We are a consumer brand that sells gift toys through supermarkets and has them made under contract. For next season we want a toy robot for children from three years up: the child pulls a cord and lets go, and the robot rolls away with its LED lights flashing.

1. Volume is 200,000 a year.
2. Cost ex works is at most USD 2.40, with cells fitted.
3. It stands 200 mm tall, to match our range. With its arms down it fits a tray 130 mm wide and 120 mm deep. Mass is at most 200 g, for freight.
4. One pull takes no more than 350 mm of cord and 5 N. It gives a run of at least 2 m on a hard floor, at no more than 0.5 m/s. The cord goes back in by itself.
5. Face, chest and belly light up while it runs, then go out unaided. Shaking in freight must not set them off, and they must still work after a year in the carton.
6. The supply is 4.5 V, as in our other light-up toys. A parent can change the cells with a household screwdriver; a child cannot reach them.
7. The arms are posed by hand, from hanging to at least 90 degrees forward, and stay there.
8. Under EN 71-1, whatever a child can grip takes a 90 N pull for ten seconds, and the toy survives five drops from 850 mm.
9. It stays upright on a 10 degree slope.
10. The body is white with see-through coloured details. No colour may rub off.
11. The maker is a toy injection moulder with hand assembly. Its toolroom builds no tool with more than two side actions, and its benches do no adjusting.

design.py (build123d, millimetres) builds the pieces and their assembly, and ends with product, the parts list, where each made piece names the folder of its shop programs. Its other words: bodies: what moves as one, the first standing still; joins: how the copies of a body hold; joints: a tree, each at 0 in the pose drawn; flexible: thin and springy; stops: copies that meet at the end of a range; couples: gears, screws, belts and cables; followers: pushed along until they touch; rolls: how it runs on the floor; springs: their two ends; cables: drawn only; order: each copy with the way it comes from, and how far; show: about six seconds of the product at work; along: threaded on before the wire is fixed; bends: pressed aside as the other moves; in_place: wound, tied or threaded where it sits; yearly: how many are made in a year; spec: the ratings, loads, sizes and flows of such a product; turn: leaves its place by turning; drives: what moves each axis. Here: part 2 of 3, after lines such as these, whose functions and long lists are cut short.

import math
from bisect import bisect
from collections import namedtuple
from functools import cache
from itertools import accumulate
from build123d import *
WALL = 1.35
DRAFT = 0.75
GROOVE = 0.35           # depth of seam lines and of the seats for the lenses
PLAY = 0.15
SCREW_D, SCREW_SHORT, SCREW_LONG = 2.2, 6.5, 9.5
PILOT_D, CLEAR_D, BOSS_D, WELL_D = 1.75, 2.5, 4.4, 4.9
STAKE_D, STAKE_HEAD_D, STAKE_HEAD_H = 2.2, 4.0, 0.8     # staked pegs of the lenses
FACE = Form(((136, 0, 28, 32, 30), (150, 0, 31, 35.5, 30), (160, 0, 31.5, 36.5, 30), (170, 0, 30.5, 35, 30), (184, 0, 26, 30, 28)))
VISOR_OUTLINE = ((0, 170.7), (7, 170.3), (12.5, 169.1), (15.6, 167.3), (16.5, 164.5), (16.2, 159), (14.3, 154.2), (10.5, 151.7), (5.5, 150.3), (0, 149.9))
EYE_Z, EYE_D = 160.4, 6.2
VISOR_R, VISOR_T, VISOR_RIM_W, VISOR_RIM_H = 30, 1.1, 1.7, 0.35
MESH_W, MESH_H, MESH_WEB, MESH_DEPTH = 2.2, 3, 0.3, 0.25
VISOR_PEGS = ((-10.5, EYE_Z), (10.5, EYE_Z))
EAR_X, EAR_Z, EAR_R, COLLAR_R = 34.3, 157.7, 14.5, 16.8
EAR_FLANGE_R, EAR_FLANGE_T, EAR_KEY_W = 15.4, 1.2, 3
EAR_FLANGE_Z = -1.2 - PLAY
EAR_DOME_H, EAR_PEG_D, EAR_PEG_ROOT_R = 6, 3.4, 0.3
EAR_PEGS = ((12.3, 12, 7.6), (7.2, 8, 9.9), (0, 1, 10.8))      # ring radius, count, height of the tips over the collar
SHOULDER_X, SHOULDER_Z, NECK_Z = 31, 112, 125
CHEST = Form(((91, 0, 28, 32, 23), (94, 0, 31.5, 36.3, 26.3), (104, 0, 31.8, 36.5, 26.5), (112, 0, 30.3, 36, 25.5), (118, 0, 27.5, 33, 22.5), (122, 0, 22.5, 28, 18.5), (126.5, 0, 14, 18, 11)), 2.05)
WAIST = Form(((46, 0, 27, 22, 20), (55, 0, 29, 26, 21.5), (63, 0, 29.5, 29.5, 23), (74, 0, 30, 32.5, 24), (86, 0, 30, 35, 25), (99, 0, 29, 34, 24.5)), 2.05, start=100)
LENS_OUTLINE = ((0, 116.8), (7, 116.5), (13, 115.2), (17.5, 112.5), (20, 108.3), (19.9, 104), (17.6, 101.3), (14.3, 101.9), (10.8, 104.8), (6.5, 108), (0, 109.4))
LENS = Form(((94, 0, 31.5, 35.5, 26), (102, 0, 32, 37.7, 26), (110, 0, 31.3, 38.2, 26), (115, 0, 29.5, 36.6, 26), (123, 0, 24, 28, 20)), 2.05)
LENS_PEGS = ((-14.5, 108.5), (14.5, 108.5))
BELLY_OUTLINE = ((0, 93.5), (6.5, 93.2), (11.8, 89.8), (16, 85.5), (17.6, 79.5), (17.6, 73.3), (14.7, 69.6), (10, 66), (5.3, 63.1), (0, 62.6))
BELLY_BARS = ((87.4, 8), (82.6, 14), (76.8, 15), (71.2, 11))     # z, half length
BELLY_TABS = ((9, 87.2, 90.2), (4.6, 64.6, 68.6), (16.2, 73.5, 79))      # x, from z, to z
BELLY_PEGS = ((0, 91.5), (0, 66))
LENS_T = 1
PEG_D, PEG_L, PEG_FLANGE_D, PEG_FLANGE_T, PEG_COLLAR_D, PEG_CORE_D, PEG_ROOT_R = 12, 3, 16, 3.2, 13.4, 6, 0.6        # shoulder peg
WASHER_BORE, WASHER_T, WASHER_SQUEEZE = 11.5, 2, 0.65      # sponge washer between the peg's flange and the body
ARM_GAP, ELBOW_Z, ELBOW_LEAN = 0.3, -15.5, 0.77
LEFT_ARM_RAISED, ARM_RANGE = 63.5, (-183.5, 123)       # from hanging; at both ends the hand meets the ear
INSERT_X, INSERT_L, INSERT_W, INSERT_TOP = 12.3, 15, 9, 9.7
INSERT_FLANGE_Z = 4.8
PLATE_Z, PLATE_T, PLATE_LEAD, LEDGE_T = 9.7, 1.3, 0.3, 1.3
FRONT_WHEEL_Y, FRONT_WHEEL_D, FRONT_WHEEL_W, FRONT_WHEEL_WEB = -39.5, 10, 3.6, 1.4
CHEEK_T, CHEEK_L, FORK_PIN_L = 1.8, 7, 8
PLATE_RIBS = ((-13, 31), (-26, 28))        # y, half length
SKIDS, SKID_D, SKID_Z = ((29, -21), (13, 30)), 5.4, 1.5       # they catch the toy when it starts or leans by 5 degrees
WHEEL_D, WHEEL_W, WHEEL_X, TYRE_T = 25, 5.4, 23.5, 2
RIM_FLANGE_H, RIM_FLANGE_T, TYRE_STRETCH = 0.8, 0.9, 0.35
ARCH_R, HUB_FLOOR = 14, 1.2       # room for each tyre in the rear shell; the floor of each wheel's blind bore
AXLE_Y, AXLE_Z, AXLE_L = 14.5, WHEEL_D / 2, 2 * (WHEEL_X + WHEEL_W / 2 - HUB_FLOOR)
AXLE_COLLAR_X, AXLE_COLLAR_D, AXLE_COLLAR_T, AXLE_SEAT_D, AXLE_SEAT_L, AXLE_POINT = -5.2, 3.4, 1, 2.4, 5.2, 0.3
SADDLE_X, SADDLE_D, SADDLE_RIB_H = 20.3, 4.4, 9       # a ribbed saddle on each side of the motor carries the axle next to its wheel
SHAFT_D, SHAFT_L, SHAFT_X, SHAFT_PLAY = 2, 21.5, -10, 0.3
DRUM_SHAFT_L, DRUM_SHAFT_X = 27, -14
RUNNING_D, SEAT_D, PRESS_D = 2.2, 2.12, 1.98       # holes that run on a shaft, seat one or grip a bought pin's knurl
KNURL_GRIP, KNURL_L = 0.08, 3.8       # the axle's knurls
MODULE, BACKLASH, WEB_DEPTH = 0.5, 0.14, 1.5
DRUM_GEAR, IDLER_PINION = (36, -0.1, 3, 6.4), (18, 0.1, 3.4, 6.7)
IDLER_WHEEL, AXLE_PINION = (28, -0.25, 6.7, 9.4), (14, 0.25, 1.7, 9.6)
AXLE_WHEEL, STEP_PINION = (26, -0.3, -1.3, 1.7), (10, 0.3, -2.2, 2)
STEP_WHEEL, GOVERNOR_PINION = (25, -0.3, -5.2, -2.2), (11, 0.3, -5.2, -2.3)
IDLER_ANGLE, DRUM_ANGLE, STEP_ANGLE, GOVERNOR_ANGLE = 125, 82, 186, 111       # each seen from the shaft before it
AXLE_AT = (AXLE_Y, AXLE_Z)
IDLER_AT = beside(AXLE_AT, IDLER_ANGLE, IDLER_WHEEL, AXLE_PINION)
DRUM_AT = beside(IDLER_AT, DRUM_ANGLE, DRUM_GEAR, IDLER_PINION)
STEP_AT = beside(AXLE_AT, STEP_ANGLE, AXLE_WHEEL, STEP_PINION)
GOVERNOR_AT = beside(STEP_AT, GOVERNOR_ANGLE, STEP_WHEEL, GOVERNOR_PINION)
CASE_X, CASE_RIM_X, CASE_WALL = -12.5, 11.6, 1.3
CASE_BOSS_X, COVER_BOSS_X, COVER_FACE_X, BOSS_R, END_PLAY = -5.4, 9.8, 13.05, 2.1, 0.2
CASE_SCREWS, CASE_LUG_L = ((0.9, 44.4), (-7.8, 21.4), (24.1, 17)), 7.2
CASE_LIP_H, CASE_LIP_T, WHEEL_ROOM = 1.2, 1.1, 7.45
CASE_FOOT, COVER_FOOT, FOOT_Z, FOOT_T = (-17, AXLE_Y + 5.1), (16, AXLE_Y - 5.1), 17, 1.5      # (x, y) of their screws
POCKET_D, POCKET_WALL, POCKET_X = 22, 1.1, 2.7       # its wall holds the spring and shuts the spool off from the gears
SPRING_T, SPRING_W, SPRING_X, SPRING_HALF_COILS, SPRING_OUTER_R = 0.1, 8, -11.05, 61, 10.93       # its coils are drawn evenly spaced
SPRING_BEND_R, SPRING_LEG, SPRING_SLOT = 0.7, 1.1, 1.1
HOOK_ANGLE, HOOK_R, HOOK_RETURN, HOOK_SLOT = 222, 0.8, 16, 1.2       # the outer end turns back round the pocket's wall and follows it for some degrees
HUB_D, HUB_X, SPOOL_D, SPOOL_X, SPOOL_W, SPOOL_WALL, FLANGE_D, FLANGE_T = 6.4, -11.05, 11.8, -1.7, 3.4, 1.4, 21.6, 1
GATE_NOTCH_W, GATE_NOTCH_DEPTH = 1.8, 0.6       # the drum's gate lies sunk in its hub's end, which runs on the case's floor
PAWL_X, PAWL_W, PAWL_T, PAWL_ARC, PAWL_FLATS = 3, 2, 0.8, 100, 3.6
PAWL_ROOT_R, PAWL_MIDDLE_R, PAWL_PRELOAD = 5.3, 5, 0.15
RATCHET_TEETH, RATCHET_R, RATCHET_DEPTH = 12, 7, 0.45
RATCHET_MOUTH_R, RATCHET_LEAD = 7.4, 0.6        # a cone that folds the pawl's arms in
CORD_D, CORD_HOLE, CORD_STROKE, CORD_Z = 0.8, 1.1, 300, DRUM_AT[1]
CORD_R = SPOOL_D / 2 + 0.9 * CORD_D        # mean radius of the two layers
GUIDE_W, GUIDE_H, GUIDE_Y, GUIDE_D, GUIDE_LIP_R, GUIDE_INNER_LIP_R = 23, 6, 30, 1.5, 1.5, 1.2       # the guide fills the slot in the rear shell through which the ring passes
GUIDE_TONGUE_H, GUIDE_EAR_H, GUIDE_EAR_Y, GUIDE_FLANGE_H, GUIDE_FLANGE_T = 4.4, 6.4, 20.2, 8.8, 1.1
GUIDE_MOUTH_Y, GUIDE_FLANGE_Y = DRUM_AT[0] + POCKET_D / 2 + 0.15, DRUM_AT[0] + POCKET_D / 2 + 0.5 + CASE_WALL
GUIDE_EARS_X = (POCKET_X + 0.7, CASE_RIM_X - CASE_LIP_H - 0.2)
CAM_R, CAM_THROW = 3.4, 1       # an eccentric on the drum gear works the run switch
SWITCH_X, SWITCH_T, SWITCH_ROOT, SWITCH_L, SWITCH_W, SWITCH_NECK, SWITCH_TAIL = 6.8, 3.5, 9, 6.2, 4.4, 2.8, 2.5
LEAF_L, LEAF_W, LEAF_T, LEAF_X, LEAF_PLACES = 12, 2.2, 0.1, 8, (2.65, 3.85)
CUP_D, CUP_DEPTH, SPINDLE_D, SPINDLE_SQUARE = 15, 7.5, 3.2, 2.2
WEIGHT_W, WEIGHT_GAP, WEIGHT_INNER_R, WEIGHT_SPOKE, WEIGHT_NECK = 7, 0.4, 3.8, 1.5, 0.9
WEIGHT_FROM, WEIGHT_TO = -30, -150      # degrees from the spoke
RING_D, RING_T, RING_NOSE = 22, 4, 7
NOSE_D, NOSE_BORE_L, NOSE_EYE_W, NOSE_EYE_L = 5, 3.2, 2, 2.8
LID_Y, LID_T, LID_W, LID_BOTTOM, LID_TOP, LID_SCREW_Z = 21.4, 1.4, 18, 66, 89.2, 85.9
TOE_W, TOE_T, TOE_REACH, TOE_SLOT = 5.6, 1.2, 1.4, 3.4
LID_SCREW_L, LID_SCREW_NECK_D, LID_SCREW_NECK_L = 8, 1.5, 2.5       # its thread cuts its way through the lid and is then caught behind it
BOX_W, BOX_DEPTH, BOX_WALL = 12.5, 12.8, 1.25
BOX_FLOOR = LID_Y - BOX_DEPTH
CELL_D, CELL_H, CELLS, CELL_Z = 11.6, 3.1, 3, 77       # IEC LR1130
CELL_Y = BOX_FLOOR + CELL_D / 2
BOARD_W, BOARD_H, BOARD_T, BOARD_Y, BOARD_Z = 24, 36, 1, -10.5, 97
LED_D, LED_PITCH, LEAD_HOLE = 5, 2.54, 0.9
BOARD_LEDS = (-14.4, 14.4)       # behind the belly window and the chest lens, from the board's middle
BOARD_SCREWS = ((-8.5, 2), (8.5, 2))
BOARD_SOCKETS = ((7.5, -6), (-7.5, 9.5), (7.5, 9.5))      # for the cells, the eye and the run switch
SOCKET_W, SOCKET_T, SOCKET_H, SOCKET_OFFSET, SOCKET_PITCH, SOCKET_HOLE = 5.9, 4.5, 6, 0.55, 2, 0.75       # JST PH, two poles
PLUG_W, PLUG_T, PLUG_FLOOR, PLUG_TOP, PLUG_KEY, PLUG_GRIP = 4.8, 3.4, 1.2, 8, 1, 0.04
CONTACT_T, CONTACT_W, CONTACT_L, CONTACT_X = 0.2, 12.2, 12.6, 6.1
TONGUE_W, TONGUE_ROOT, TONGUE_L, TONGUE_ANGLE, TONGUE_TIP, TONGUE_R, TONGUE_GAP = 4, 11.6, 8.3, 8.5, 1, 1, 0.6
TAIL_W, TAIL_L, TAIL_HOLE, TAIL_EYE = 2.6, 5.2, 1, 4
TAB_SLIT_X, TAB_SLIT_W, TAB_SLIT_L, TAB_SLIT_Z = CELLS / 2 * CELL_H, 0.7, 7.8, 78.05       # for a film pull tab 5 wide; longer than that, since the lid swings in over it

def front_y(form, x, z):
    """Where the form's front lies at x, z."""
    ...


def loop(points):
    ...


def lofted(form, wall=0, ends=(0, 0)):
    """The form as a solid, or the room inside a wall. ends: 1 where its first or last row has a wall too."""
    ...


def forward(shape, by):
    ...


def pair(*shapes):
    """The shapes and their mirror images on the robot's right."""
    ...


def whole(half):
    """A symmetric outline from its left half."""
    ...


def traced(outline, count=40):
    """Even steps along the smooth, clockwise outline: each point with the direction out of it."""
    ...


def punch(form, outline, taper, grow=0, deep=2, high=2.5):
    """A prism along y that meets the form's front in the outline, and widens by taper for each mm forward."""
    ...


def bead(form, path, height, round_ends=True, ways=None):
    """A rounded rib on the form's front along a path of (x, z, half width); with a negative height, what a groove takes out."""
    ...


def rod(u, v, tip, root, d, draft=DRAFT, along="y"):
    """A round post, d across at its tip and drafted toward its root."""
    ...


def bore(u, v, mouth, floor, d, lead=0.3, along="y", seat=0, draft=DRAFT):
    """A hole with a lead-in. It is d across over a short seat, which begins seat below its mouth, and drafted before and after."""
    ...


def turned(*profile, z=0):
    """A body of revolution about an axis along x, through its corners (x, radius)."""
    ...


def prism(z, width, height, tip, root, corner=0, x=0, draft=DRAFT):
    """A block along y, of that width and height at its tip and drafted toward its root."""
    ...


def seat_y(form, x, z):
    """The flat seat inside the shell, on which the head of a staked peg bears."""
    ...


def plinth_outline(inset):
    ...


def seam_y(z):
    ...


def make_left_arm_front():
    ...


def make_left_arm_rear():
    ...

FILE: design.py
def make_right_arm_front():
    with BuildPart() as half:
        mirror(make_left_arm_front(), about=Plane.YZ)
    return half.part


def make_right_arm_rear():
    with BuildPart() as half:
        mirror(make_left_arm_rear(), about=Plane.YZ)
    return half.part


def make_friction_washer():
    with BuildPart() as washer:
        Cylinder(PEG_FLANGE_D / 2, WASHER_T, align=(Align.CENTER, Align.CENTER, Align.MIN))
        Hole(WASHER_BORE / 2)
    return washer.part


def make_shoulder_insert():
    """A hollow oval button; z = 0 is the underside of its flange."""
    height = INSERT_TOP - INSERT_FLANGE_Z
    with BuildPart() as insert:
        with BuildSketch():
            Ellipse(INSERT_L / 2, INSERT_W / 2)
        with BuildSketch(Plane.XY.offset(height)):
            Ellipse(INSERT_L / 2 - 0.1, INSERT_W / 2 - 0.1)
        loft()
        fillet(insert.edges().sort_by(Axis.Z)[-1], 0.8)
        with BuildSketch():
            Ellipse(INSERT_L / 2 + 0.3, INSERT_W / 2 + 1.5)
        extrude(amount=1.2)
        with BuildSketch():
            Ellipse(INSERT_L / 2 - 1.1, INSERT_W / 2 - 1.1)
        with BuildSketch(Plane.XY.offset(height - 1.2)):
            Ellipse(INSERT_L / 2 - 1.2, INSERT_W / 2 - 1.2)
        loft(mode=Mode.SUBTRACT)
    return insert.part


def ear_dome(wall):
    with BuildPart() as dome:
        with BuildSketch(Plane.XZ):
            with BuildLine():
                foot, edge = EAR_FLANGE_Z - EAR_FLANGE_T, (EAR_R - 0.1 - wall, 1.8 - 0.6 * wall)
                Polyline((0, EAR_DOME_H - wall), (0, foot), (EAR_R - wall, foot), edge)
                TangentArc((0, EAR_DOME_H - wall), edge, tangent=(1, 0))
            make_face()
        revolve(axis=Axis.Z)
    return dome.part


def make_ear_cap():
    """Its axis is z, and z = 0 is the end of the collar."""
    with BuildPart() as cap:
        add(ear_dome(0))
        for radius, count, height in EAR_PEGS:
            with BuildPart(mode=Mode.PRIVATE) as peg:
                with Locations((radius, 0, 1)):
                    Cone(EAR_PEG_D / 2 + 0.1, EAR_PEG_D / 2 - 0.1, height - 1, align=(Align.CENTER, Align.CENTER, Align.MIN))
                fillet(peg.edges().sort_by(Axis.Z)[-1], 0.7)
            add([peg.part.rotate(Axis.Z, 360 * (k + 0.5) / count) for k in range(count)])
        fillet(cap.edges().filter_by(GeomType.BSPLINE) + cap.edges().filter_by(GeomType.CIRCLE).filter_by(lambda e: EAR_PEG_D / 2 - 0.1 < e.radius < EAR_PEG_D and e.center().Z < EAR_DOME_H), EAR_PEG_ROOT_R)
        # Flange and key
        with Locations((0, 0, EAR_FLANGE_Z)):
            Cylinder(EAR_FLANGE_R, EAR_FLANGE_T, align=(Align.CENTER, Align.CENTER, Align.MAX))
        with Locations((0, EAR_FLANGE_R - 1, EAR_FLANGE_Z - EAR_FLANGE_T - 0.5)):
            Box(EAR_KEY_W, 1.6, 1.4)
        add(ear_dome(1.2), mode=Mode.SUBTRACT)
    return cap.part


def lens_blank(form, outline, face):
    """The stock of a lens: its outline, as far forward as the solid that gives its face."""
    return punch(form, outline, -0.1, -0.05, 1.5, 4.5) & face


def behind_lens(form):
    return forward(lofted(form), 0.05 - GROOVE)


def lens_pegs(form, pegs, staked):
    """Pegs behind a lens: as staked, or as moulded, with the stock for their heads."""
    stock = 0 if staked else STAKE_HEAD_H * (STAKE_HEAD_D / STAKE_D) ** 2
    with BuildPart() as part:
        for x, z in pegs:
            seat = seat_y(form, x, z)
            add(rod(x, z, seat + stock, -45, STAKE_D, 0))
            if staked:
                add(rod(x, z, seat + STAKE_HEAD_H, seat, STAKE_HEAD_D, 0))
        add(forward(lofted(form), 0.2), mode=Mode.INTERSECT)
    return part.part


def visor_ball(lift):
    with BuildPart() as ball:
        with Locations((0, front_y(FACE, 0, EYE_Z) - VISOR_T + VISOR_R, EYE_Z)):
            Sphere(VISOR_R + lift)
    return ball.part


@cache
def visor_face():
    outline, apex = whole(VISOR_OUTLINE), front_y(FACE, 0, EYE_Z) - VISOR_T
    field = Face(loop([p - out * (VISOR_RIM_W + 0.4) for p, out in traced(outline)]))
    across, high = MESH_W / 2 - MESH_WEB, (1 - 2 * MESH_WEB / MESH_W) * MESH_H / 2
    corners = ((across, 0), (0, high), (-across, 0), (0, -high))
    cells = [(x, z) for x, z in ((i * MESH_W / 2, EYE_Z + j * MESH_H / 2) for i in range(-14, 15) for j in range(-7, 8) if (i + j) % 2)
             if math.hypot(x, z - EYE_Z) > EYE_D / 2 + 1.2 and all(field.is_inside((x + dx, z + dz)) for dx, dz in corners)]
    with BuildPart() as mesh:
        with BuildSketch(Plane.XZ.offset(28)), Locations(*cells):
            Polygon(*corners, align=None)
        extrude(amount=12)
        add(visor_ball(-MESH_DEPTH), mode=Mode.SUBTRACT)
    with BuildPart() as eye:        # a ring round a small dome
        with BuildSketch(Plane.XY.offset(EYE_Z)):
            with BuildLine():
                Polyline((0, apex - 0.9), (0, apex + 0.5), (EYE_D / 2, apex + 0.5), (EYE_D / 2 - 0.1, apex - 0.7), (EYE_D / 2 - 0.7, apex - 0.7), (EYE_D / 2 - 0.9, apex - 0.2))
                TangentArc((0, apex - 0.9), (EYE_D / 2 - 0.9, apex - 0.2), tangent=(1, 0))
            make_face()
        revolve(axis=Axis((0, 0, EYE_Z), (0, 1, 0)))
    with BuildPart() as face:
        add(lens_blank(FACE, outline, visor_ball(VISOR_RIM_H)))
        add(punch(FACE, outline, 0.1, -VISOR_RIM_W - 0.1, 0.5, 4) - visor_ball(0), mode=Mode.SUBTRACT)
        add(eye.part)
    return face.part, mesh.part


def make_visor(staked=True):
    face, mesh = visor_face()
    with BuildPart() as visor:
        add(face)
        add(behind_lens(FACE), mode=Mode.SUBTRACT)
        add(lens_pegs(FACE, VISOR_PEGS, staked))
        add(mesh, mode=Mode.SUBTRACT)
    return visor.part


def make_chest_lens(staked=True):
    with BuildPart() as lens:
        add(lens_blank(CHEST, whole(LENS_OUTLINE), lofted(LENS)))
        add(behind_lens(CHEST), mode=Mode.SUBTRACT)
        add(lens_pegs(CHEST, LENS_PEGS, staked))
    return lens.part


def belly_face():
    with BuildPart() as face:
        add(lens_blank(WAIST, whole(BELLY_OUTLINE), forward(lofted(WAIST), LENS_T)))
        add([forward(bead(WAIST, ((-half, z, 1.2), (half, z, 1.2)), 0.6), LENS_T) for z, half in BELLY_BARS])
        add(pair(*(forward(bead(WAIST, ((x, low, 0.5), (x, high, 0.5)), 0.4), LENS_T) for x, low, high in BELLY_TABS)))
    return face.part


def make_belly_window(staked=True):
    with BuildPart() as pane:
        add(belly_face())
        add(behind_lens(WAIST), mode=Mode.SUBTRACT)
        add(lens_pegs(WAIST, BELLY_PEGS, staked))
    return pane.part


def across(x):
    """The sketch plane at x; its coordinates are (y, z)."""
    return Plane.YZ.offset(x)


def polar(radius, degrees, centre=(0, 0)):
    return Vector(centre) + Vector(radius, 0).rotate(Axis.Z, degrees)


def teeth_outline(teeth, shift):
    """An involute spur gear with a tooth on its first axis."""
    pitch, pressure = MODULE * teeth / 2, math.radians(20)
    base, tip, root = pitch * math.cos(pressure), pitch + MODULE * (0.95 + shift), pitch - MODULE * (1.25 - shift)
    half = (MODULE * (math.pi / 2 + 2 * shift * math.tan(pressure)) - BACKLASH / 2) / (2 * pitch) + math.tan(pressure) - pressure

    def spot(radius, side, k):
        roll = math.acos(min(base / radius, 1))
        return polar(radius, 360 * k / teeth + side * math.degrees(half - math.tan(roll) + roll))

    foot, edges = base if base > root + 0.1 else root, []
    for k in range(teeth):
        for side in (-1, 1):
            edges.append(Edge.make_three_point_arc(*(spot(r, side, k) for r in (foot, (foot + tip) / 2, tip))))
            if foot > root:
                edges.append(Edge.make_line(spot(root, side, k), spot(foot, side, k)))
        edges += [Edge.make_line(spot(tip, -1, k), spot(tip, 1, k)), Edge.make_line(spot(root, 1, k), spot(root, -1, k + 1))]
    return Face(Wire(edges))


def spur(teeth, shift, start, end):
    with BuildPart() as gear:
        extrude(across(start) * teeth_outline(teeth, shift), amount=end - start, dir=(1, 0, 0))
    return gear.part


def sleeve(tip, root, d=2 * BOSS_R - 0.3):
    return rod(0, 0, tip, root, d, along="x")


def shaft_hole(start, end, d=RUNNING_D):
    """A gear's bore with a lead-in at both ends."""
    return turned((start - 0.1, 0), (start - 0.1, d / 2 + 0.4), (start + 0.3, d / 2), (end - 0.3, d / 2), (end + 0.1, d / 2 + 0.4), (end + 0.1, 0))


def web_recess(gear, face, depth, inner=BOSS_R):
    """The ring that is cored out of a wheel's face, between hub and rim."""
    outer = MODULE * (gear[0] / 2 - 1.25 + gear[1]) - 1.1
    return turned((face, inner + 0.1), (face, outer), (face + depth, outer - 0.1), (face + depth, inner + 0.2))


def cord_hole():
    return rod(0, 0, SPOOL_D / 2 - SPOOL_WALL - 0.2, SPOOL_D / 2 + 1, CORD_HOLE, 0)


def make_drum():
    """The cord's spool with the spring's hub at one end and flats for the pawl at the other. The cord goes through the spool's wall and is tied round the sleeve inside."""
    start, end, spool, rim = SPOOL_X - FLANGE_T, SPOOL_X + SPOOL_W + FLANGE_T, SPOOL_D / 2, FLANGE_D / 2
    with BuildPart() as hub:        # the spring's leg lies in its slot, and its knee on the rounded lip
        for x, draw in ((start, 0), (HUB_X, (start - HUB_X) * math.tan(math.radians(0.55)))):
            with BuildSketch(across(x)) as face:
                Circle(HUB_D / 2 - draw)
                with Locations((HUB_D / 2 + 0.3, 0)):
                    Rectangle(HUB_D + 2 * draw, SPRING_SLOT + 2 * draw, mode=Mode.SUBTRACT)
                fillet(face.vertices().sort_by_distance((HUB_D / 2, SPRING_SLOT))[0], SPRING_BEND_R - SPRING_T / 2 - draw)
        loft(ruled=True)
        add(turned((HUB_X, 0), (HUB_X, HUB_D / 2 - 0.5), (start, HUB_D / 2 + start - HUB_X), (start, 0)), mode=Mode.INTERSECT)
        with BuildSketch(across(HUB_X)):
            Rectangle(HUB_D, GATE_NOTCH_W, align=(Align.MAX, Align.CENTER))
        extrude(amount=GATE_NOTCH_DEPTH, taper=DRAFT, mode=Mode.SUBTRACT)
    with BuildPart() as drum:
        add(turned((start, 0), (start, rim), (SPOOL_X - 0.05, rim), (SPOOL_X + 0.05, spool), (end - FLANGE_T - 0.05, spool), (end - FLANGE_T + 0.05, rim), (end, rim),
                   (end, spool - SPOOL_WALL + 0.1), (SPOOL_X, spool - SPOOL_WALL), (SPOOL_X, 0)))
        add(hub.part)
        add(sleeve(PAWL_X, SPOOL_X, PAWL_FLATS + 1.6))
        extrude(across(PAWL_X) * double_d(0), amount=PAWL_W + END_PLAY, dir=(1, 0, 0))
        chamfer(drum.faces().sort_by(Axis.X)[-1].edges(), 0.3)
        add([rod(0, 0, PAWL_X + PAWL_W + 1, HUB_X, RUNNING_D, 0, "x"), cord_hole()], mode=Mode.SUBTRACT)
    return drum.part


def double_d(play):
    with BuildSketch() as key:
        Circle(PAWL_FLATS / 2 + 0.7 + play)
        Rectangle(2 * PAWL_FLATS, PAWL_FLATS + 2 * play, mode=Mode.INTERSECT)
    return key.sketch.face()


def make_pawl():
    """Two springy arms: they push the drum gear while the cord runs in, and click over its teeth while it is pulled."""
    outer = [polar(r, a) for r, a in ((PAWL_ROOT_R, -5), (PAWL_MIDDLE_R, PAWL_ARC / 2), (RATCHET_R + PAWL_PRELOAD, PAWL_ARC))]
    inner = [p - p.normalized() * PAWL_T for p in outer]
    with BuildPart() as pawl:
        with BuildSketch(across(PAWL_X)):
            with BuildLine():
                ThreePointArc(*outer)
                ThreePointArc(*inner)
                Line(outer[0], inner[0])
                Line(outer[2], inner[2])
            add(make_face().rotate(Axis.Z, 180))
            Rectangle(2 * PAWL_ROOT_R - 0.8, 1.4)
            Circle(PAWL_FLATS / 2 + 1.6)
            add(double_d(0.05), mode=Mode.SUBTRACT)
        extrude(amount=PAWL_W)
        chamfer(pawl.faces().sort_by(Axis.X)[0].inner_wires()[0].edges(), 0.3)
    return pawl.part


def make_drum_gear():
    """It has a ratchet inside its rim, and its hub is the cam of the run switch."""
    *_, start, end = DRUM_GEAR
    pitch = 360 / RATCHET_TEETH
    with BuildPart() as gear:
        add(spur(*DRUM_GEAR))
        add(rod(*tuple(polar(CAM_THROW, SWITCH_ANGLE - 90))[:2], COVER_BOSS_X - END_PLAY, end, 2 * CAM_R - 0.05, 0.55, "x"))
        chamfer(gear.faces().sort_by(Axis.X)[-1].edges(), 0.3)
        with BuildSketch(across(start)):
            with BuildLine():
                for face in (PAWL_ARC + 0.2 + k * pitch for k in range(RATCHET_TEETH)):
                    ThreePointArc(*(polar(RATCHET_R - RATCHET_DEPTH * f, face - pitch * f) for f in (1, 0.5, 0)))
                    Line(polar(RATCHET_R, face), polar(RATCHET_R - RATCHET_DEPTH, face))
            make_face()
        extrude(amount=PAWL_W + 2 * END_PLAY, mode=Mode.SUBTRACT)
        add(turned((start, 0), (start, RATCHET_MOUTH_R), (start + RATCHET_LEAD, RATCHET_R - RATCHET_DEPTH - 0.1), (start + RATCHET_LEAD, 0)), mode=Mode.SUBTRACT)
        add(shaft_hole(start + PAWL_W + 2 * END_PLAY, COVER_BOSS_X - END_PLAY, PRESS_D), mode=Mode.SUBTRACT)
    return gear.part


def make_cord_coil():
    """The two layers of cord that lie on the spool."""
    start, end, inner, outer = SPOOL_X + 0.06, SPOOL_X + SPOOL_W - 0.06, SPOOL_D / 2, 2 * CORD_R - SPOOL_D / 2
    return turned((start, inner), (start, outer), (end, outer), (end, inner))


def make_idler_gear():
    start, end = PAWL_X + END_PLAY, COVER_BOSS_X - END_PLAY
    with BuildPart() as gear:
        add([spur(*IDLER_PINION), spur(*IDLER_WHEEL)])
        add(sleeve(start, IDLER_PINION[2]))
        add(sleeve(end, IDLER_WHEEL[2]))
        add(web_recess(IDLER_WHEEL, IDLER_WHEEL[3], -WEB_DEPTH), mode=Mode.SUBTRACT)
        add(shaft_hole(start, end), mode=Mode.SUBTRACT)
    return gear.part


def make_axle_gear():
    """Its bore passes freely over the axle's end; it is pressed onto the thicker seat, up to the collar."""
    start = AXLE_COLLAR_X + AXLE_COLLAR_T
    with BuildPart() as gear:
        add([spur(*AXLE_PINION), spur(*AXLE_WHEEL)])
        add(sleeve(start, AXLE_WHEEL[3], 2 * BOSS_R))
        add(web_recess(AXLE_WHEEL, AXLE_WHEEL[2], WEB_DEPTH), mode=Mode.SUBTRACT)
        add(shaft_hole(start, AXLE_PINION[3], AXLE_SEAT_D - KNURL_GRIP), mode=Mode.SUBTRACT)
    return gear.part


def make_step_gear():
    with BuildPart() as gear:
        add([spur(*STEP_PINION), spur(*STEP_WHEEL)])
        add(web_recess(STEP_WHEEL, STEP_WHEEL[2], WEB_DEPTH), mode=Mode.SUBTRACT)
        add(shaft_hole(STEP_WHEEL[2], STEP_PINION[3]), mode=Mode.SUBTRACT)
    return gear.part


def make_governor_spindle():
    shoulder = CASE_X - END_PLAY
    with BuildPart() as spindle:
        add(spur(*GOVERNOR_PINION))
        add(rod(0, 0, shoulder, GOVERNOR_PINION[2], SPINDLE_D, along="x"))
        with BuildSketch(across(shoulder)):
            Rectangle(SPINDLE_SQUARE, SPINDLE_SQUARE)
        extrude(amount=-WEIGHT_W, taper=DRAFT)
        chamfer(spindle.faces().sort_by(Axis.X)[0].edges(), 0.3)
        add(rod(0, 0, GOVERNOR_PINION[2] + 0.5, GOVERNOR_PINION[3], 1.5, along="x"), mode=Mode.SUBTRACT)
    return spindle.part


def make_flyweight():
    """Two rubber shoes that speed throws against the cup. Each trails its spoke on a thin neck, so that it cannot wedge."""
    outer = CUP_D / 2 - WEIGHT_GAP

    def sector(start, end):
        return [(0, 0), *(tuple(polar(3 * outer, a))[:2] for a in (end, start))]

    with BuildPart() as weight:
        with BuildSketch(across(CASE_X - END_PLAY)):
            with PolarLocations(0, 2):
                Polygon(*sector(WEIGHT_FROM, WEIGHT_TO), align=None)
            Circle(WEIGHT_INNER_R, mode=Mode.SUBTRACT)
            with BuildSketch(mode=Mode.PRIVATE) as necks:
                with PolarLocations(0, 2):
                    Polygon(*sector(0, WEIGHT_FROM), align=None)
                Circle(outer - WEIGHT_NECK, mode=Mode.SUBTRACT)
            add(necks.sketch)
            Rectangle(CUP_D, WEIGHT_SPOKE)
            Circle(outer, mode=Mode.INTERSECT)
            Circle(SPINDLE_SQUARE + 0.3)
            Rectangle(SPINDLE_SQUARE - 0.4, SPINDLE_SQUARE - 0.4, mode=Mode.SUBTRACT)
        extrude(amount=-WEIGHT_W)
    return weight.part


def strip(start, heading, moves, thickness):
    """The edge view of a bent strip; a move is a straight length or (angle, centre radius)."""
    at, edges = Vector(start), []

    def rims(place, way):
        return [polar(side * thickness / 2, way + 90, place) for side in (1, -1)]

    edges.append(Edge.make_line(*rims(at, heading)))
    for move in moves:
        if isinstance(move, tuple):
            angle, radius = move
            centre = polar(math.copysign(radius, angle), heading + 90, at)
            steps = [(centre + (at - centre).rotate(Axis.Z, angle * f), heading + angle * f) for f in (0, 0.5, 1)]
            edges += [Edge.make_three_point_arc(*points) for points in zip(*(rims(*step) for step in steps))]
        else:
            steps = [(at, heading), (polar(move, heading, at), heading)]
            edges += [Edge.make_line(*points) for points in zip(*(rims(*step) for step in steps))]
        at, heading = steps[-1]
    return Face(Wire([*edges, Edge.make_line(*rims(at, heading))]))


# The spring starts with a leg in the hub's slot, goes closely round half of the hub, winds outward in half circles and is hooked back round the pocket's wall
SPRING_INNER_R, KNEE_HEIGHT = (HUB_D + SPRING_T) / 2, (SPRING_SLOT - SPRING_T) / 2 + SPRING_BEND_R
SPRING_ANGLE = math.degrees(math.asin(KNEE_HEIGHT / (SPRING_INNER_R - SPRING_BEND_R)))
SPRING_START = (polar(SPRING_INNER_R - SPRING_BEND_R, SPRING_ANGLE).X - SPRING_LEG, KNEE_HEIGHT - SPRING_BEND_R)
SPRING_RADII = [SPRING_INNER_R, *(SPRING_INNER_R + (SPRING_OUTER_R - SPRING_INNER_R) * k / (SPRING_HALF_COILS - 1) for k in range(SPRING_HALF_COILS))]
SPRING_COILS = [*((180, (a + b) / 2) for a, b in zip(SPRING_RADII, SPRING_RADII[1:])), (HOOK_ANGLE - 180 - SPRING_ANGLE, SPRING_OUTER_R)]
SPRING_MOVES = [SPRING_LEG, (90 + SPRING_ANGLE, SPRING_BEND_R), *SPRING_COILS, (-180, HOOK_R), (-HOOK_RETURN, SPRING_OUTER_R + 2 * HOOK_R)]


def make_spiral_spring():
    with BuildPart() as spring:
        extrude(across(SPRING_X) * strip(SPRING_START, 0, SPRING_MOVES, SPRING_T), amount=SPRING_W, dir=(1, 0, 0))
    return spring.part


CASE_WHEELS = [(Vector(at), r) for at, r in ((AXLE_AT, WHEEL_ROOM), (DRUM_AT, POCKET_D / 2 + 0.45), (GOVERNOR_AT, CUP_D / 2 + 0.45), (STEP_AT, WHEEL_ROOM))]
CASE_SIDES = [math.degrees(math.atan2((b - a).Y, (b - a).X) - math.acos((p - q) / (b - a).length)) for (a, p), (b, q) in zip(CASE_WHEELS, CASE_WHEELS[1:] + CASE_WHEELS[:1])]     # the ways that its flat walls face
SWITCH_ANGLE, SWITCH_MIDDLE = CASE_SIDES[1], sum(LEAF_PLACES) / 2


def case_outline(grow):
    """A band round axle, drum, governor cup and step gear, as at the inside of the case's rim."""
    wheels, turns = [(at, r + grow) for at, r in CASE_WHEELS], CASE_SIDES
    edges = []
    for k, (at, r) in enumerate(wheels):
        sweep = (turns[k] - turns[k - 1]) % 360
        edges.append(Edge.make_three_point_arc(*(polar(r, turns[k - 1] + sweep * f, at) for f in (0, 0.5, 1))))
        edges.append(Edge.make_line(polar(r, turns[k], at), polar(wheels[(k + 1) % 4][1], turns[k], wheels[(k + 1) % 4][0])))
    return Face(Wire(edges))


def motor_foot(x, y, wall_x):
    """A lug with an open slot for its screw."""
    way = math.copysign(1, x)
    with BuildPart() as foot:
        with BuildSketch(across(wall_x)), Locations((y, FOOT_Z + FOOT_T / 2)):
            Rectangle(6.4, FOOT_T + 0.1)
        extrude(amount=x + 2.6 * way - wall_x, taper=0.6)
        with BuildSketch(Plane.XY.offset(FOOT_Z - 1)), Locations((x + 3 * way, y)):
            SlotCenterToCenter(6, CLEAR_D)
        extrude(amount=FOOT_T + 2, mode=Mode.SUBTRACT)
    return foot.part


def saddle(wall_x):
    """A bearing over the axle, open below, that reaches from the motor's wall to a wheel; it takes the axle as soon as a knock bends it."""
    tip = math.copysign(SADDLE_X, wall_x)
    with BuildPart() as bearing:
        add(rod(*AXLE_AT, tip, wall_x, SADDLE_D, 0.6, "x"))
        for x, height, thickness in ((wall_x, SADDLE_RIB_H, 1.25), (tip, SADDLE_D / 2 + 0.6, 1.05)):
            with BuildSketch(across(x)), Locations(AXLE_AT):
                Rectangle(thickness, height, align=(Align.CENTER, Align.MIN))
        loft()
        add(rod(*AXLE_AT, wall_x, tip, RUNNING_D, 0.6, "x"), mode=Mode.SUBTRACT)
        split(bisect_by=Plane((wall_x, AXLE_Y, AXLE_Z - 0.7), z_dir=(-math.copysign(0.012, wall_x), 0, 1)))
    return bearing.part


def case_notches(margin=0):
    """The notches in the case's rim for the cord's guide and for the run switch."""
    places = ((Vector(GUIDE_MOUTH_Y + 0.5, CORD_Z), 0, GUIDE_TONGUE_H, SPOOL_X - FLANGE_T - 0.1),
              (polar(POCKET_D / 2 + 1, SWITCH_ANGLE, DRUM_AT) + polar(SWITCH_MIDDLE, SWITCH_ANGLE + 90), SWITCH_ANGLE, SWITCH_NECK, SWITCH_X))
    with BuildPart() as notches:
        for at, angle, width, floor in places:
            with BuildSketch(across(floor - margin)), Locations(at):
                Rectangle(3 + 2 * margin, width + 0.1 + 2 * margin, rotation=angle)
            extrude(amount=CASE_RIM_X + 1 - floor + margin, taper=-0.55)
    return notches.solids()


def make_motor_case():
    floor = CASE_X + CASE_WALL
    with BuildPart() as case:
        extrude(across(CASE_RIM_X) * case_outline(CASE_WALL), amount=CASE_RIM_X - CASE_X, dir=(-1, 0, 0), taper=DRAFT)
        add([rod(y, z, CASE_RIM_X - CASE_LUG_L, CASE_RIM_X, BOSS_D, along="x") for y, z in CASE_SCREWS])
        extrude(across(CASE_RIM_X) * case_outline(0), amount=CASE_RIM_X - floor, dir=(-1, 0, 0), taper=DRAFT, mode=Mode.SUBTRACT)
        # Pocket for spring and spool, with the slot for the hook
        add(rod(*DRUM_AT, POCKET_X, floor, POCKET_D + 2 * POCKET_WALL + 0.2, 0.55, "x"))
        add(rod(*DRUM_AT, floor, POCKET_X, POCKET_D, along="x"), mode=Mode.SUBTRACT)
        with BuildSketch(across(floor)), Locations(polar(POCKET_D / 2 + 0.6, HOOK_ANGLE, DRUM_AT) + polar(HOOK_SLOT / 2 + 0.2, HOOK_ANGLE + 90)):
            Rectangle(2.4, HOOK_SLOT, rotation=HOOK_ANGLE)
        extrude(amount=POCKET_X - floor, taper=-0.55, mode=Mode.SUBTRACT)
        # Bearings; the drum's stands outside, clear of the spring
        add([rod(*at, CASE_BOSS_X, floor, 2 * BOSS_R, along="x") for at in (AXLE_AT, STEP_AT)])
        add(rod(*GOVERNOR_AT, CASE_BOSS_X, floor, SPINDLE_D + 2.4, along="x"))
        add(rod(*DRUM_AT, DRUM_SHAFT_X, CASE_X, 2 * BOSS_R + 0.4, along="x"))
        add(rod(*IDLER_AT, PAWL_X, floor, 2 * BOSS_R, 0.55, "x"))
        # Governor cup, foot and saddle, outside
        add(rod(*GOVERNOR_AT, CASE_X - CUP_DEPTH, CASE_X, CUP_D + 2.4, 0.6, "x"))
        add(rod(*GOVERNOR_AT, CASE_X, CASE_X - CUP_DEPTH, CUP_D, 0.6, "x"), mode=Mode.SUBTRACT)
        add([motor_foot(*CASE_FOOT, CASE_X), saddle(CASE_X)])
        add([rod(*AXLE_AT, CASE_X, CASE_BOSS_X, RUNNING_D, along="x"), rod(*GOVERNOR_AT, CASE_X, CASE_BOSS_X, SPINDLE_D + 0.2, along="x")], mode=Mode.SUBTRACT)
        bottom = SHAFT_X - SHAFT_PLAY
        add([bore(*AXLE_AT, CASE_BOSS_X, CASE_BOSS_X - 1, RUNNING_D, along="x"), bore(*DRUM_AT, floor, DRUM_SHAFT_X - 0.1, RUNNING_D, along="x"),
             bore(*STEP_AT, CASE_BOSS_X, bottom, SEAT_D, along="x", seat=2), bore(*IDLER_AT, PAWL_X, bottom, SEAT_D, along="x", seat=10.4, draft=0.6),
             *(bore(y, z, CASE_RIM_X, CASE_RIM_X - CASE_LUG_L + 1.2, PILOT_D, along="x") for y, z in CASE_SCREWS)], mode=Mode.SUBTRACT)
        add(case_notches(), mode=Mode.SUBTRACT)
    return case.part

def make_motor_cover():
    """Its lip locates it in the case; its long boss keeps the step gear in line."""
    face, floor, step_boss = COVER_FACE_X, SHAFT_X + SHAFT_L + SHAFT_PLAY, STEP_PINION[3] + END_PLAY
    with BuildPart() as cover:
        with BuildSketch(across(CASE_RIM_X)):
            add(case_outline(CASE_WALL))
            with Locations(*CASE_SCREWS):
                Circle(CLEAR_D / 2 + 1.2)
                Circle(CLEAR_D / 2, mode=Mode.SUBTRACT)
        extrude(amount=face - CASE_RIM_X)
        with BuildSketch(across(CASE_RIM_X)):
            add(case_outline(-0.1))
            add(case_outline(-0.1 - CASE_LIP_T), mode=Mode.SUBTRACT)
        extrude(amount=-CASE_LIP_H)
        add([rod(*at, COVER_BOSS_X, CASE_RIM_X, 2 * BOSS_R + 0.2, along="x") for at in (AXLE_AT, IDLER_AT, DRUM_AT)])
        add(rod(*STEP_AT, step_boss, CASE_RIM_X, 2 * BOSS_R + 0.2, 0.6, "x"))
        add([bore(*AXLE_AT, COVER_BOSS_X, face + 1, RUNNING_D, along="x", seat=1), bore(*DRUM_AT, COVER_BOSS_X, face + 1, RUNNING_D, along="x", seat=1),
             bore(*IDLER_AT, COVER_BOSS_X, floor, SEAT_D, along="x"), bore(*STEP_AT, step_boss, floor, SEAT_D, 0.2, "x", 6.7)], mode=Mode.SUBTRACT)
        add([motor_foot(*COVER_FOOT, face), saddle(face)])
    return cover.part


def make_cord_guide():
    """An eyelet with two rounded mouths, in a bar that slides into the case's notch; its flange and two ears embrace the wall."""
    back, (ear_from, ear_to), start, end = GUIDE_FLANGE_Y, GUIDE_EARS_X, SPOOL_X - FLANGE_T, CASE_RIM_X - 0.1
    with BuildPart() as hole:
        with BuildSketch(Plane.XY.offset(CORD_Z)):
            with BuildLine():
                outer, inner = GUIDE_D / 2 + GUIDE_LIP_R, GUIDE_D / 2 + GUIDE_INNER_LIP_R
                Polyline((outer, GUIDE_Y), (0, GUIDE_Y), (0, GUIDE_MOUTH_Y), (inner, GUIDE_MOUTH_Y))
                RadiusArc((inner, GUIDE_MOUTH_Y), (GUIDE_D / 2, GUIDE_MOUTH_Y + GUIDE_INNER_LIP_R), GUIDE_INNER_LIP_R)
                Line((GUIDE_D / 2, GUIDE_MOUTH_Y + GUIDE_INNER_LIP_R), (GUIDE_D / 2, GUIDE_Y - GUIDE_LIP_R))
                RadiusArc((GUIDE_D / 2, GUIDE_Y - GUIDE_LIP_R), (outer, GUIDE_Y), GUIDE_LIP_R)
            make_face()
        revolve(axis=Axis((0, 0, CORD_Z), (0, 1, 0)))
    with BuildPart() as guide:
        add(prism(CORD_Z, GUIDE_W - 0.15, GUIDE_H - 0.15, GUIDE_Y, back, 1, draft=0.6))
        fillet(guide.faces().sort_by(Axis.Y)[-1].edges(), 0.5)
        add(prism(CORD_Z, GUIDE_W + 0.1, GUIDE_FLANGE_H, back + GUIDE_FLANGE_T, back, 0.8, draft=0))
        add(prism(CORD_Z, end - start, GUIDE_TONGUE_H, GUIDE_MOUTH_Y, back, x=(start + end) / 2, draft=0))
        with BuildSketch(across(ear_to)), Locations((GUIDE_MOUTH_Y, CORD_Z)):       # room for the cover's lip
            Rectangle(0.7, GUIDE_FLANGE_H)
        extrude(amount=end - ear_to, mode=Mode.SUBTRACT)
        with BuildSketch(across(ear_from)):
            with Locations((GUIDE_EAR_Y, CORD_Z)):
                Rectangle(2, GUIDE_EAR_H, align=(Align.MIN, Align.CENTER))
                add(case_outline(-0.18).moved(Location((-GUIDE_EAR_Y, -CORD_Z))), mode=Mode.INTERSECT)
                Rectangle(2, GUIDE_TONGUE_H, align=(Align.MIN, Align.CENTER))
        extrude(amount=ear_to - ear_from)
        # Cored from the inside, on both sides of the eyelet
        floor = GUIDE_Y - 1.3
        add([hole.part, prism(CORD_Z, ear_to - ear_from - 2.2, GUIDE_TONGUE_H - 2.2, floor, GUIDE_EAR_Y - 1, 0.5, (ear_from + ear_to) / 2, 0.6),
             prism(CORD_Z, GUIDE_W / 2 + start - 1.8, GUIDE_H - 2.6, floor, back - 1, 0.5, (start - GUIDE_W / 2) / 2 + 0.4, 0.6)], mode=Mode.SUBTRACT)
    return guide.part


def make_run_switch():
    """The grooved block of a bought leaf switch, with its solder tails."""
    wall = POCKET_D / 2 + 0.42 + CASE_WALL / 2
    with BuildPart() as switch:
        with BuildSketch(across(SWITCH_X)):
            with Locations((SWITCH_ROOT + SWITCH_L / 2, SWITCH_MIDDLE)):
                Rectangle(SWITCH_L, SWITCH_W)
            with Locations(*((wall, SWITCH_MIDDLE + side * (SWITCH_NECK + 1) / 2) for side in (-1, 1))):
                Rectangle(CASE_WALL + 0.2, 1, mode=Mode.SUBTRACT)
        extrude(amount=SWITCH_T)
        with Locations(*((LEAF_X, SWITCH_ROOT + SWITCH_L + SWITCH_TAIL / 2, place) for place in LEAF_PLACES)):
            Box(1.4, SWITCH_TAIL, 0.2)
    return switch.part


def make_run_switch_leaf():
    with BuildPart() as leaf:
        Box(LEAF_W, LEAF_L, LEAF_T, align=(Align.CENTER, Align.MAX, Align.CENTER))
    return leaf.part


def make_shaft(length=SHAFT_L):
    """A bought toy shaft; where it has a knurl, that is drawn plain"""
    with BuildPart() as shaft:
        Cylinder(SHAFT_D / 2, length, align=(Align.CENTER, Align.CENTER, Align.MIN))
        chamfer(shaft.edges().filter_by(GeomType.CIRCLE), 0.2)
    return shaft.part


def axle_profile():
    """Corners (x, radius) of the axle."""
    half, radius, face = AXLE_L / 2, SHAFT_D / 2, AXLE_COLLAR_X + AXLE_COLLAR_T
    return [(-half, 0), (-half, radius - AXLE_POINT), (AXLE_POINT - half, radius), (AXLE_COLLAR_X, radius), (AXLE_COLLAR_X, AXLE_COLLAR_D / 2), (face, AXLE_COLLAR_D / 2), (face, AXLE_SEAT_D / 2),
            (face + AXLE_SEAT_L, AXLE_SEAT_D / 2), (face + AXLE_SEAT_L + 0.6, radius), (half - AXLE_POINT, radius), (half, radius - AXLE_POINT), (half, 0)]


def make_axle():
    """Knurled under both wheels and on the gear's seat."""
    with BuildPart() as axle:
        add(turned(*axle_profile()))
    return axle.part


def make_drive_wheel():
    """Its bore is blind toward +x, so that it stops on the axle's end."""
    rim, half = WHEEL_D / 2 - TYRE_T, WHEEL_W / 2
    with BuildPart() as wheel:
        with BuildSketch():
            Polygon((0, 0), (half, 0), (half, 2.4), (0.6, 2.5), (0.6, rim - 1.3), (half, rim - 1.2), (half, rim + RIM_FLANGE_H), (half - RIM_FLANGE_T + 0.05, rim + RIM_FLANGE_H), (half - RIM_FLANGE_T - 0.05, rim), (0, rim),
                    align=None)
            mirror(about=Plane.YZ)
        revolve(axis=Axis.X)
        add(bore(0, 0, -half, half - HUB_FLOOR, SHAFT_D - KNURL_GRIP, along="x", draft=0), mode=Mode.SUBTRACT)
    return wheel.part


def make_tyre():
    """Drawn a little smaller than the rim that stretches it."""
    with BuildPart() as tyre:
        with BuildSketch() as tread:
            with Locations((0, WHEEL_D / 2)):
                Rectangle(WHEEL_W - 2 * RIM_FLANGE_T - 0.1, TYRE_T + TYRE_STRETCH, align=(Align.CENTER, Align.MAX))
            fillet(tread.vertices().group_by(Axis.Y)[-1], 0.6)
        revolve(axis=Axis.X)
    return tyre.part


def make_front_wheel():
    half = FRONT_WHEEL_W / 2
    with BuildPart() as wheel:
        Cylinder(FRONT_WHEEL_D / 2, FRONT_WHEEL_W, rotation=(0, 90, 0))
        fillet(wheel.edges().filter_by(GeomType.CIRCLE), 1)
        add(pair(turned((half, 2), (half, 3.7), (FRONT_WHEEL_WEB / 2, 3.6), (FRONT_WHEEL_WEB / 2, 2.1))), mode=Mode.SUBTRACT)
        add(shaft_hole(-half, half), mode=Mode.SUBTRACT)
    return wheel.part


def make_base_plate():
    top, inner = PLATE_Z + PLATE_T, FRONT_WHEEL_W / 2 + 0.3
    with BuildPart() as plate:
        with BuildSketch(Plane.XY.offset(PLATE_Z)):
            add(plinth_outline(WALL + PLAY))
            # Openings for the motor and the three wheels
            with Locations(((CASE_X + COVER_FACE_X) / 2, AXLE_Y - 4.7)):
                RectangleRounded(COVER_FACE_X - CASE_X + 0.8, 28.4, 0.5, mode=Mode.SUBTRACT)
            with Locations((-WHEEL_X, AXLE_Y), (WHEEL_X, AXLE_Y)):
                RectangleRounded(WHEEL_W + 1.4, WHEEL_D + 1.4, 1.5, mode=Mode.SUBTRACT)
            with Locations((0, FRONT_WHEEL_Y)):
                Rectangle(2 * inner, CHEEK_L - 1, mode=Mode.SUBTRACT)
        extrude(amount=PLATE_T, dir=(0, 0, 1))
        chamfer([edge for face in plate.faces().filter_by(Axis.Z) for edge in face.outer_wire().edges()], PLATE_LEAD)       # it finds the slots between the ledges
        # Fork
        with BuildSketch(across(inner)):
            Polygon(*((FRONT_WHEEL_Y + y, z) for y, z in ((-CHEEK_L / 2, PLATE_Z), (-2.4, FRONT_WHEEL_D / 2), (2.4, FRONT_WHEEL_D / 2), (CHEEK_L / 2, PLATE_Z))), align=None)
            with Locations((FRONT_WHEEL_Y, FRONT_WHEEL_D / 2)):
                Circle(2.4)
        cheek = extrude(amount=CHEEK_T + 1, mode=Mode.PRIVATE)
        with BuildSketch(Plane.XY.offset(PLATE_Z)), Locations((inner + CHEEK_T / 2 + 0.05, FRONT_WHEEL_Y)):
            Rectangle(CHEEK_T + 0.1, 2 * CHEEK_L)
        add(pair(cheek & extrude(amount=-PLATE_Z, taper=0.6, mode=Mode.PRIVATE)))
        add(rod(FRONT_WHEEL_Y, FRONT_WHEEL_D / 2, -FORK_PIN_L, FORK_PIN_L, PRESS_D, 0, "x"), mode=Mode.SUBTRACT)
        # Hollow skids
        add(pair(*(rod(x, y, SKID_Z, PLATE_Z, SKID_D, 3, "z") for x, y in SKIDS)))
        fillet(plate.edges().group_by(Axis.Z)[0], 1.2)
        add(pair(*(rod(x, y, SKID_Z + PLATE_T, top, SKID_D - 2 * PLATE_T + 0.2, 3, "z") for x, y in SKIDS)), mode=Mode.SUBTRACT)
        # Ribs, and the bosses that carry the motor
        with BuildSketch(Plane.XY.offset(top)):
            for y, half in PLATE_RIBS:
                with Locations((0, y)):
                    Rectangle(2 * half, 1.05)
        extrude(amount=2.8, taper=DRAFT)
        for x, y in (CASE_FOOT, COVER_FOOT):
            add(rod(x, y, FOOT_Z - 0.05, top, BOSS_D, along="z"))
            add(bore(x, y, FOOT_Z - 0.05, top, PILOT_D, along="z"), mode=Mode.SUBTRACT)
    return plate.part


def ring_bore():
    return rod(0, 0, NOSE_BORE_L, -1, CORD_HOLE, 0)


def make_pull_ring():
    """Its round nose ends at y = 0. The cord runs through the nose to the eye and is tied round the ring's rim."""
    with BuildPart() as ring:
        with Locations((0, RING_NOSE + RING_D / 2 - 1)):
            Torus((RING_D - RING_T) / 2, RING_T / 2, rotation=(0, 0, 90))
        with BuildSketch():
            SlotOverall(RING_NOSE + NOSE_D / 2, NOSE_D, rotation=90, align=(Align.MIN, Align.CENTER))
            split(bisect_by=Plane.YZ)
        revolve(axis=Axis.Y)
        with BuildSketch(), Locations((0, NOSE_BORE_L + NOSE_EYE_L / 2)):
            RectangleRounded(NOSE_EYE_W, NOSE_EYE_L, 0.4)
        extrude(amount=NOSE_D, both=True, mode=Mode.SUBTRACT)
        add(ring_bore(), mode=Mode.SUBTRACT)
    return ring.part


def make_cell_lid():
    """Its toe hooks under the recess's lower edge; its screw is captive."""
    toe = LID_Y - BOX_WALL - 0.1
    with BuildPart() as lid:
        with BuildSketch(Plane.XZ.offset(-LID_Y)):
            with Locations((0, (LID_BOTTOM + LID_TOP) / 2)):
                RectangleRounded(LID_W, LID_TOP - LID_BOTTOM, 1.5)
            with Locations((TAB_SLIT_X, TAB_SLIT_Z)):
                Rectangle(TAB_SLIT_W, TAB_SLIT_L, mode=Mode.SUBTRACT)
            with Locations((0, LID_SCREW_Z)):
                Circle(PILOT_D / 2, mode=Mode.SUBTRACT)
        extrude(amount=-LID_T)
        with BuildSketch(across(-TOE_W / 2)):
            Polygon((LID_Y, LID_BOTTOM), (LID_Y, LID_BOTTOM + TOE_T), (toe - TOE_T, LID_BOTTOM + TOE_T), (toe - TOE_T, LID_BOTTOM - TOE_REACH), (toe - 0.3, LID_BOTTOM - TOE_REACH),
                    (toe, LID_BOTTOM - TOE_REACH + 0.5), (toe, LID_BOTTOM), align=None)
        extrude(amount=TOE_W, dir=(1, 0, 0))
        # A rib over each cell keeps it down
        with BuildSketch(Plane.XZ.offset(-LID_Y)), Locations((0, CELL_Z)), GridLocations(CELL_H, 1, CELLS, 1):
            Rectangle(1.1, CONTACT_W - 2)
        extrude(amount=LID_Y - CELL_Y - CELL_D / 2 - PLAY, taper=DRAFT)
    return lid.part


TONGUE_MOVES = ((TONGUE_ANGLE, TONGUE_R), TONGUE_L, (-3 * TONGUE_ANGLE, TONGUE_R), TONGUE_TIP)
TONGUE_FLAT = TONGUE_L + TONGUE_TIP + math.radians(4 * TONGUE_ANGLE) * TONGUE_R


def make_cell_contact():
    """A plate with a lanced tongue; x runs from the box's floor, through which its solder tail passes."""
    with BuildPart() as contact:
        with BuildSketch() as plate:
            Rectangle(CONTACT_L, CONTACT_W, align=(Align.MIN, Align.CENTER))
            Rectangle(TAIL_L, TAIL_W, align=(Align.MAX, Align.CENTER))
            fillet(plate.vertices(), 0.4)
            with Locations((TONGUE_ROOT, 0)):
                Rectangle(TONGUE_FLAT + TONGUE_GAP, TONGUE_W + 2 * TONGUE_GAP, align=(Align.MAX, Align.CENTER), mode=Mode.SUBTRACT)
            with Locations((-TAIL_EYE, 0)):
                Circle(TAIL_HOLE / 2, mode=Mode.SUBTRACT)
        extrude(amount=CONTACT_T)
        side = Plane((TONGUE_ROOT, -TONGUE_W / 2, CONTACT_T / 2), x_dir=(-1, 0, 0), z_dir=(0, 1, 0))
        extrude(side * strip((0, 0), 0, TONGUE_MOVES, CONTACT_T), amount=TONGUE_W, dir=(0, 1, 0))
    return contact.part


def make_cell():
    """LR1130, with its plus face at z = 0."""
    with BuildPart() as cell:
        Cylinder(CELL_D / 2, CELL_H - 0.3, align=(Align.CENTER, Align.CENTER, Align.MIN))
        Cylinder(CELL_D / 2 - 1.3, CELL_H, align=(Align.CENTER, Align.CENTER, Align.MIN))
    return cell.part


def make_flasher_board():
    with BuildPart() as board:
        with BuildSketch():
            RectangleRounded(BOARD_W, BOARD_H, 1)
            with Locations(*BOARD_SCREWS):
                Circle(CLEAR_D / 2, mode=Mode.SUBTRACT)
            with Locations(*((0, y) for y in BOARD_LEDS)), GridLocations(LED_PITCH, 1, 2, 1):
                Circle(LEAD_HOLE / 2, mode=Mode.SUBTRACT)
            with Locations(*BOARD_SOCKETS), GridLocations(SOCKET_PITCH, 1, 2, 1):
                Circle(SOCKET_HOLE / 2, mode=Mode.SUBTRACT)
        extrude(amount=BOARD_T)
    return board.part


def plug_outline(grip=0):
    with BuildSketch() as outline:
        with Locations((0, SOCKET_OFFSET)):
            Rectangle(PLUG_W + grip, PLUG_T)
            Rectangle(PLUG_KEY, SOCKET_T / 2, align=(Align.CENTER, Align.MIN))
    return outline.sketch.face()


def make_socket():
    """It stands on z = 0; the pins inside it are left out"""
    with BuildPart() as shroud:
        with Locations((0, SOCKET_OFFSET)):
            Box(SOCKET_W, SOCKET_T, SOCKET_H, align=(Align.CENTER, Align.CENTER, Align.MIN))
        extrude(Plane.XY.offset(PLUG_FLOOR) * plug_outline(), amount=SOCKET_H, dir=(0, 0, 1), mode=Mode.SUBTRACT)
        with GridLocations(SOCKET_PITCH, 1, 2, 1):
            Box(0.5, 0.5, 3.4, align=(Align.CENTER, Align.CENTER, Align.MAX))
    return shroud.part


def make_plug():
    with BuildPart() as plug:
        extrude(Plane.XY.offset(PLUG_FLOOR) * plug_outline(PLUG_GRIP), amount=SOCKET_H - PLUG_FLOOR, dir=(0, 0, 1))
        with Locations((0, SOCKET_OFFSET, SOCKET_H)):
            Box(SOCKET_W, SOCKET_T, PLUG_TOP - SOCKET_H, align=(Align.CENTER, Align.CENTER, Align.MIN))
    return plug.part


def make_led():
    with BuildPart() as led:
        Cylinder(LED_D / 2, 8.6, align=(Align.CENTER, Align.CENTER, Align.MIN))
        fillet(led.edges().sort_by(Axis.Z)[-1], 2.35)
        Cylinder(2.9, 1, align=(Align.CENTER, Align.CENTER, Align.MIN))
        with GridLocations(LED_PITCH, 1, 2, 1):
            Box(0.5, 0.5, 4, align=(Align.CENTER, Align.CENTER, Align.MAX))
    return led.part


def make_screw(length):
    with BuildPart() as screw:
        with BuildSketch(Plane.XZ):
            Polygon((0, -length), (0.2, -length), (SCREW_D / 2, 0.8 * SCREW_D - length), (SCREW_D / 2, 0), (2.1, 0), (2.1, 1.05), (1.4, 1.8), (0, 1.8), align=None)
        revolve(axis=Axis.Z)
        with BuildSketch(Plane.XY.offset(0.9)):
            Rectangle(2.2, 0.5)
            Rectangle(0.5, 2.2)
        extrude(amount=1, mode=Mode.SUBTRACT)
    return screw.part


def make_lid_screw():
    with BuildPart() as screw:
        add(make_screw(LID_SCREW_L))
        with BuildSketch():
            Circle(SCREW_D)
            Circle(LID_SCREW_NECK_D / 2, mode=Mode.SUBTRACT)
        extrude(amount=-LID_SCREW_NECK_L, mode=Mode.SUBTRACT)
    return screw.part


def meshing(phase, angle, driver, driven):
    """The angle of a gear whose teeth fit those of a driver that stands at phase and sees it at angle."""
    return angle + 180 + 180 / driven[0] - (phase - angle) * driver[0] / driven[0]


IDLER_PHASE = meshing(0, DRUM_ANGLE + 180, DRUM_GEAR, IDLER_PINION)
AXLE_PHASE = meshing(IDLER_PHASE, IDLER_ANGLE + 180, IDLER_WHEEL, AXLE_PINION)
STEP_PHASE = meshing(AXLE_PHASE, STEP_ANGLE, AXLE_WHEEL, STEP_PINION)
GOVERNOR_PHASE = meshing(STEP_PHASE, GOVERNOR_ANGLE, STEP_WHEEL, GOVERNOR_PINION)
STEP_UP = DRUM_GEAR[0] / IDLER_PINION[0] * IDLER_WHEEL[0] / AXLE_PINION[0]
ARM_X = SHOULDER_X + ARM_GAP
X, Y, Z, MINUS_X, MINUS_Y, MINUS_Z = [1, 0, 0], [0, 1, 0], [0, 0, 1], [-1, 0, 0], [0, -1, 0], [0, 0, -1]
WHITE, BLUE, RED, GREEN = "#f2f2f6 plastic", "clear blue", "#c8141e plastic", "clear green"


def moulded(name, material, finish=WHITE, **more):
    return {name: {"folder": name.lower().replace(" ", "_"), "material": material, "finish": finish, **more}}


def hinge(name, at, on="body", **more):
    return {"name": name, "type": "hinge", "on": on, "moves": name, "at": [0, *at], "axis": X, **more}


def geared(follows, drive, driven, driver, between):
    return {"follows": follows, "drive": drive, "ratio": -driver[0] / driven[0], "between": between}


def put(way, travel, *copies):
    return {"put": list(copies), "from": way, "travel": travel}


def wire(finish, *spots):
    return {"d": 0.7, "finish": finish, "through": [["body", list(at), way] for at, way in spots]}


def at_plug(k, side):
    """Where a wire enters the k-th plug."""
    x, z = BOARD_SOCKETS[k]
    return (x + side * SOCKET_PITCH / 2, BOARD_Y + PLUG_TOP, BOARD_Z + z), MINUS_Y


def at_switch(out, down):
    return tuple(polar(out, SWITCH_ANGLE, DRUM_AT) + polar(down, SWITCH_ANGLE + 90))[:2]


def arm_group(side, k):
    """The washer is stretched over the peg's flange and stuck to it"""
    return {"group": f"{side} arm", "steps": [{"put": [f"{side} arm rear-1"]}, put(ARM_WAYS[side], 20, f"Shoulder insert-{k}"), put(ARM_WAYS[side], 40, f"{side} arm front-1"),
                                              put(MINUS_X if side == "Left" else X, 8, f"Friction washer-{k}")]}


ARM_WAYS = {"Left": [0, -math.cos(math.radians(LEFT_ARM_RAISED)), math.sin(math.radians(LEFT_ARM_RAISED))], "Right": MINUS_Y}
TAIL_Y, TAIL_X = BOX_FLOOR - TAIL_EYE, CONTACT_X - CONTACT_T / 2
PULL_TEST = 90       # newtons with which a child pulls at the ring, an arm or an ear for some seconds
PALM_AT = (ARM_X + 15, *tuple(Vector(seam_y(-45) - 4, -45).rotate(Axis.Z, -LEFT_ARM_RAISED) + Vector(0, SHOULDER_Z))[:2])
CORD_START = polar(CORD_R, 55, DRUM_AT)
SPRING_END = polar(SPRING_OUTER_R + 2 * HOOK_R, HOOK_ANGLE - HOOK_RETURN, DRUM_AT)
LEAVES = ["Run switch leaf-1", "Run switch leaf-2"]

product = {
    "name": "Pull-cord LED toy robot",
    "yearly": 200000,
    "pieces": {
        **moulded("Body front", "ABS"), **moulded("Body rear", "ABS"), **moulded("Head front", "ABS"), **moulded("Head rear", "ABS"),
        **moulded("Left arm front", "ABS"), **moulded("Left arm rear", "ABS"), **moulded("Right arm front", "ABS"), **moulded("Right arm rear", "ABS"),
        # The chest lens is a deep red that lets its LED shine through
        **moulded("Visor", "PS", BLUE, set=True), **moulded("Belly window", "PS", BLUE, set=True), **moulded("Chest lens", "PS", RED, set=True),
        # The ears take the falls, so they are of the clear grade of ABS
        **moulded("Ear cap", "ABS", GREEN), **moulded("Shoulder insert", "PS", BLUE),
        **moulded("Base plate", "ABS"), **moulded("Front wheel", "acetal (POM)"), **moulded("Drive wheel", "PP"), **moulded("Tyre", "TPE", "grey rubber"),
        **moulded("Motor case", "ABS"), **moulded("Motor cover", "ABS"), **moulded("Drum", "acetal (POM)"), **moulded("Pawl", "PA6", flexible=True),
        **moulded("Drum gear", "acetal (POM)"), **moulded("Idler gear", "PA6"),
        **moulded("Axle gear", "acetal (POM)"), **moulded("Step gear", "PA6"), **moulded("Governor spindle", "acetal (POM)"), **moulded("Flyweight", "TPE", "black rubber"),
        **moulded("Pull ring", "acetal (POM)"), **moulded("Cord guide", "acetal (POM)"), **moulded("Cell lid", "ABS"),
        "Spiral spring": {"folder": "spiral_spring", "material": "spring steel", "finish": "spring steel", "flexible": True},
        "Axle": {"folder": "axle", "material": "cold-heading steel C10C", "finish": "zinc steel"},
        "Cell contact": {"folder": "cell_contact", "material": "phosphor bronze", "finish": "nickel", "flexible": True},
        "Flasher board": {"folder": "flasher_board", "material": "FR4", "finish": "green"},
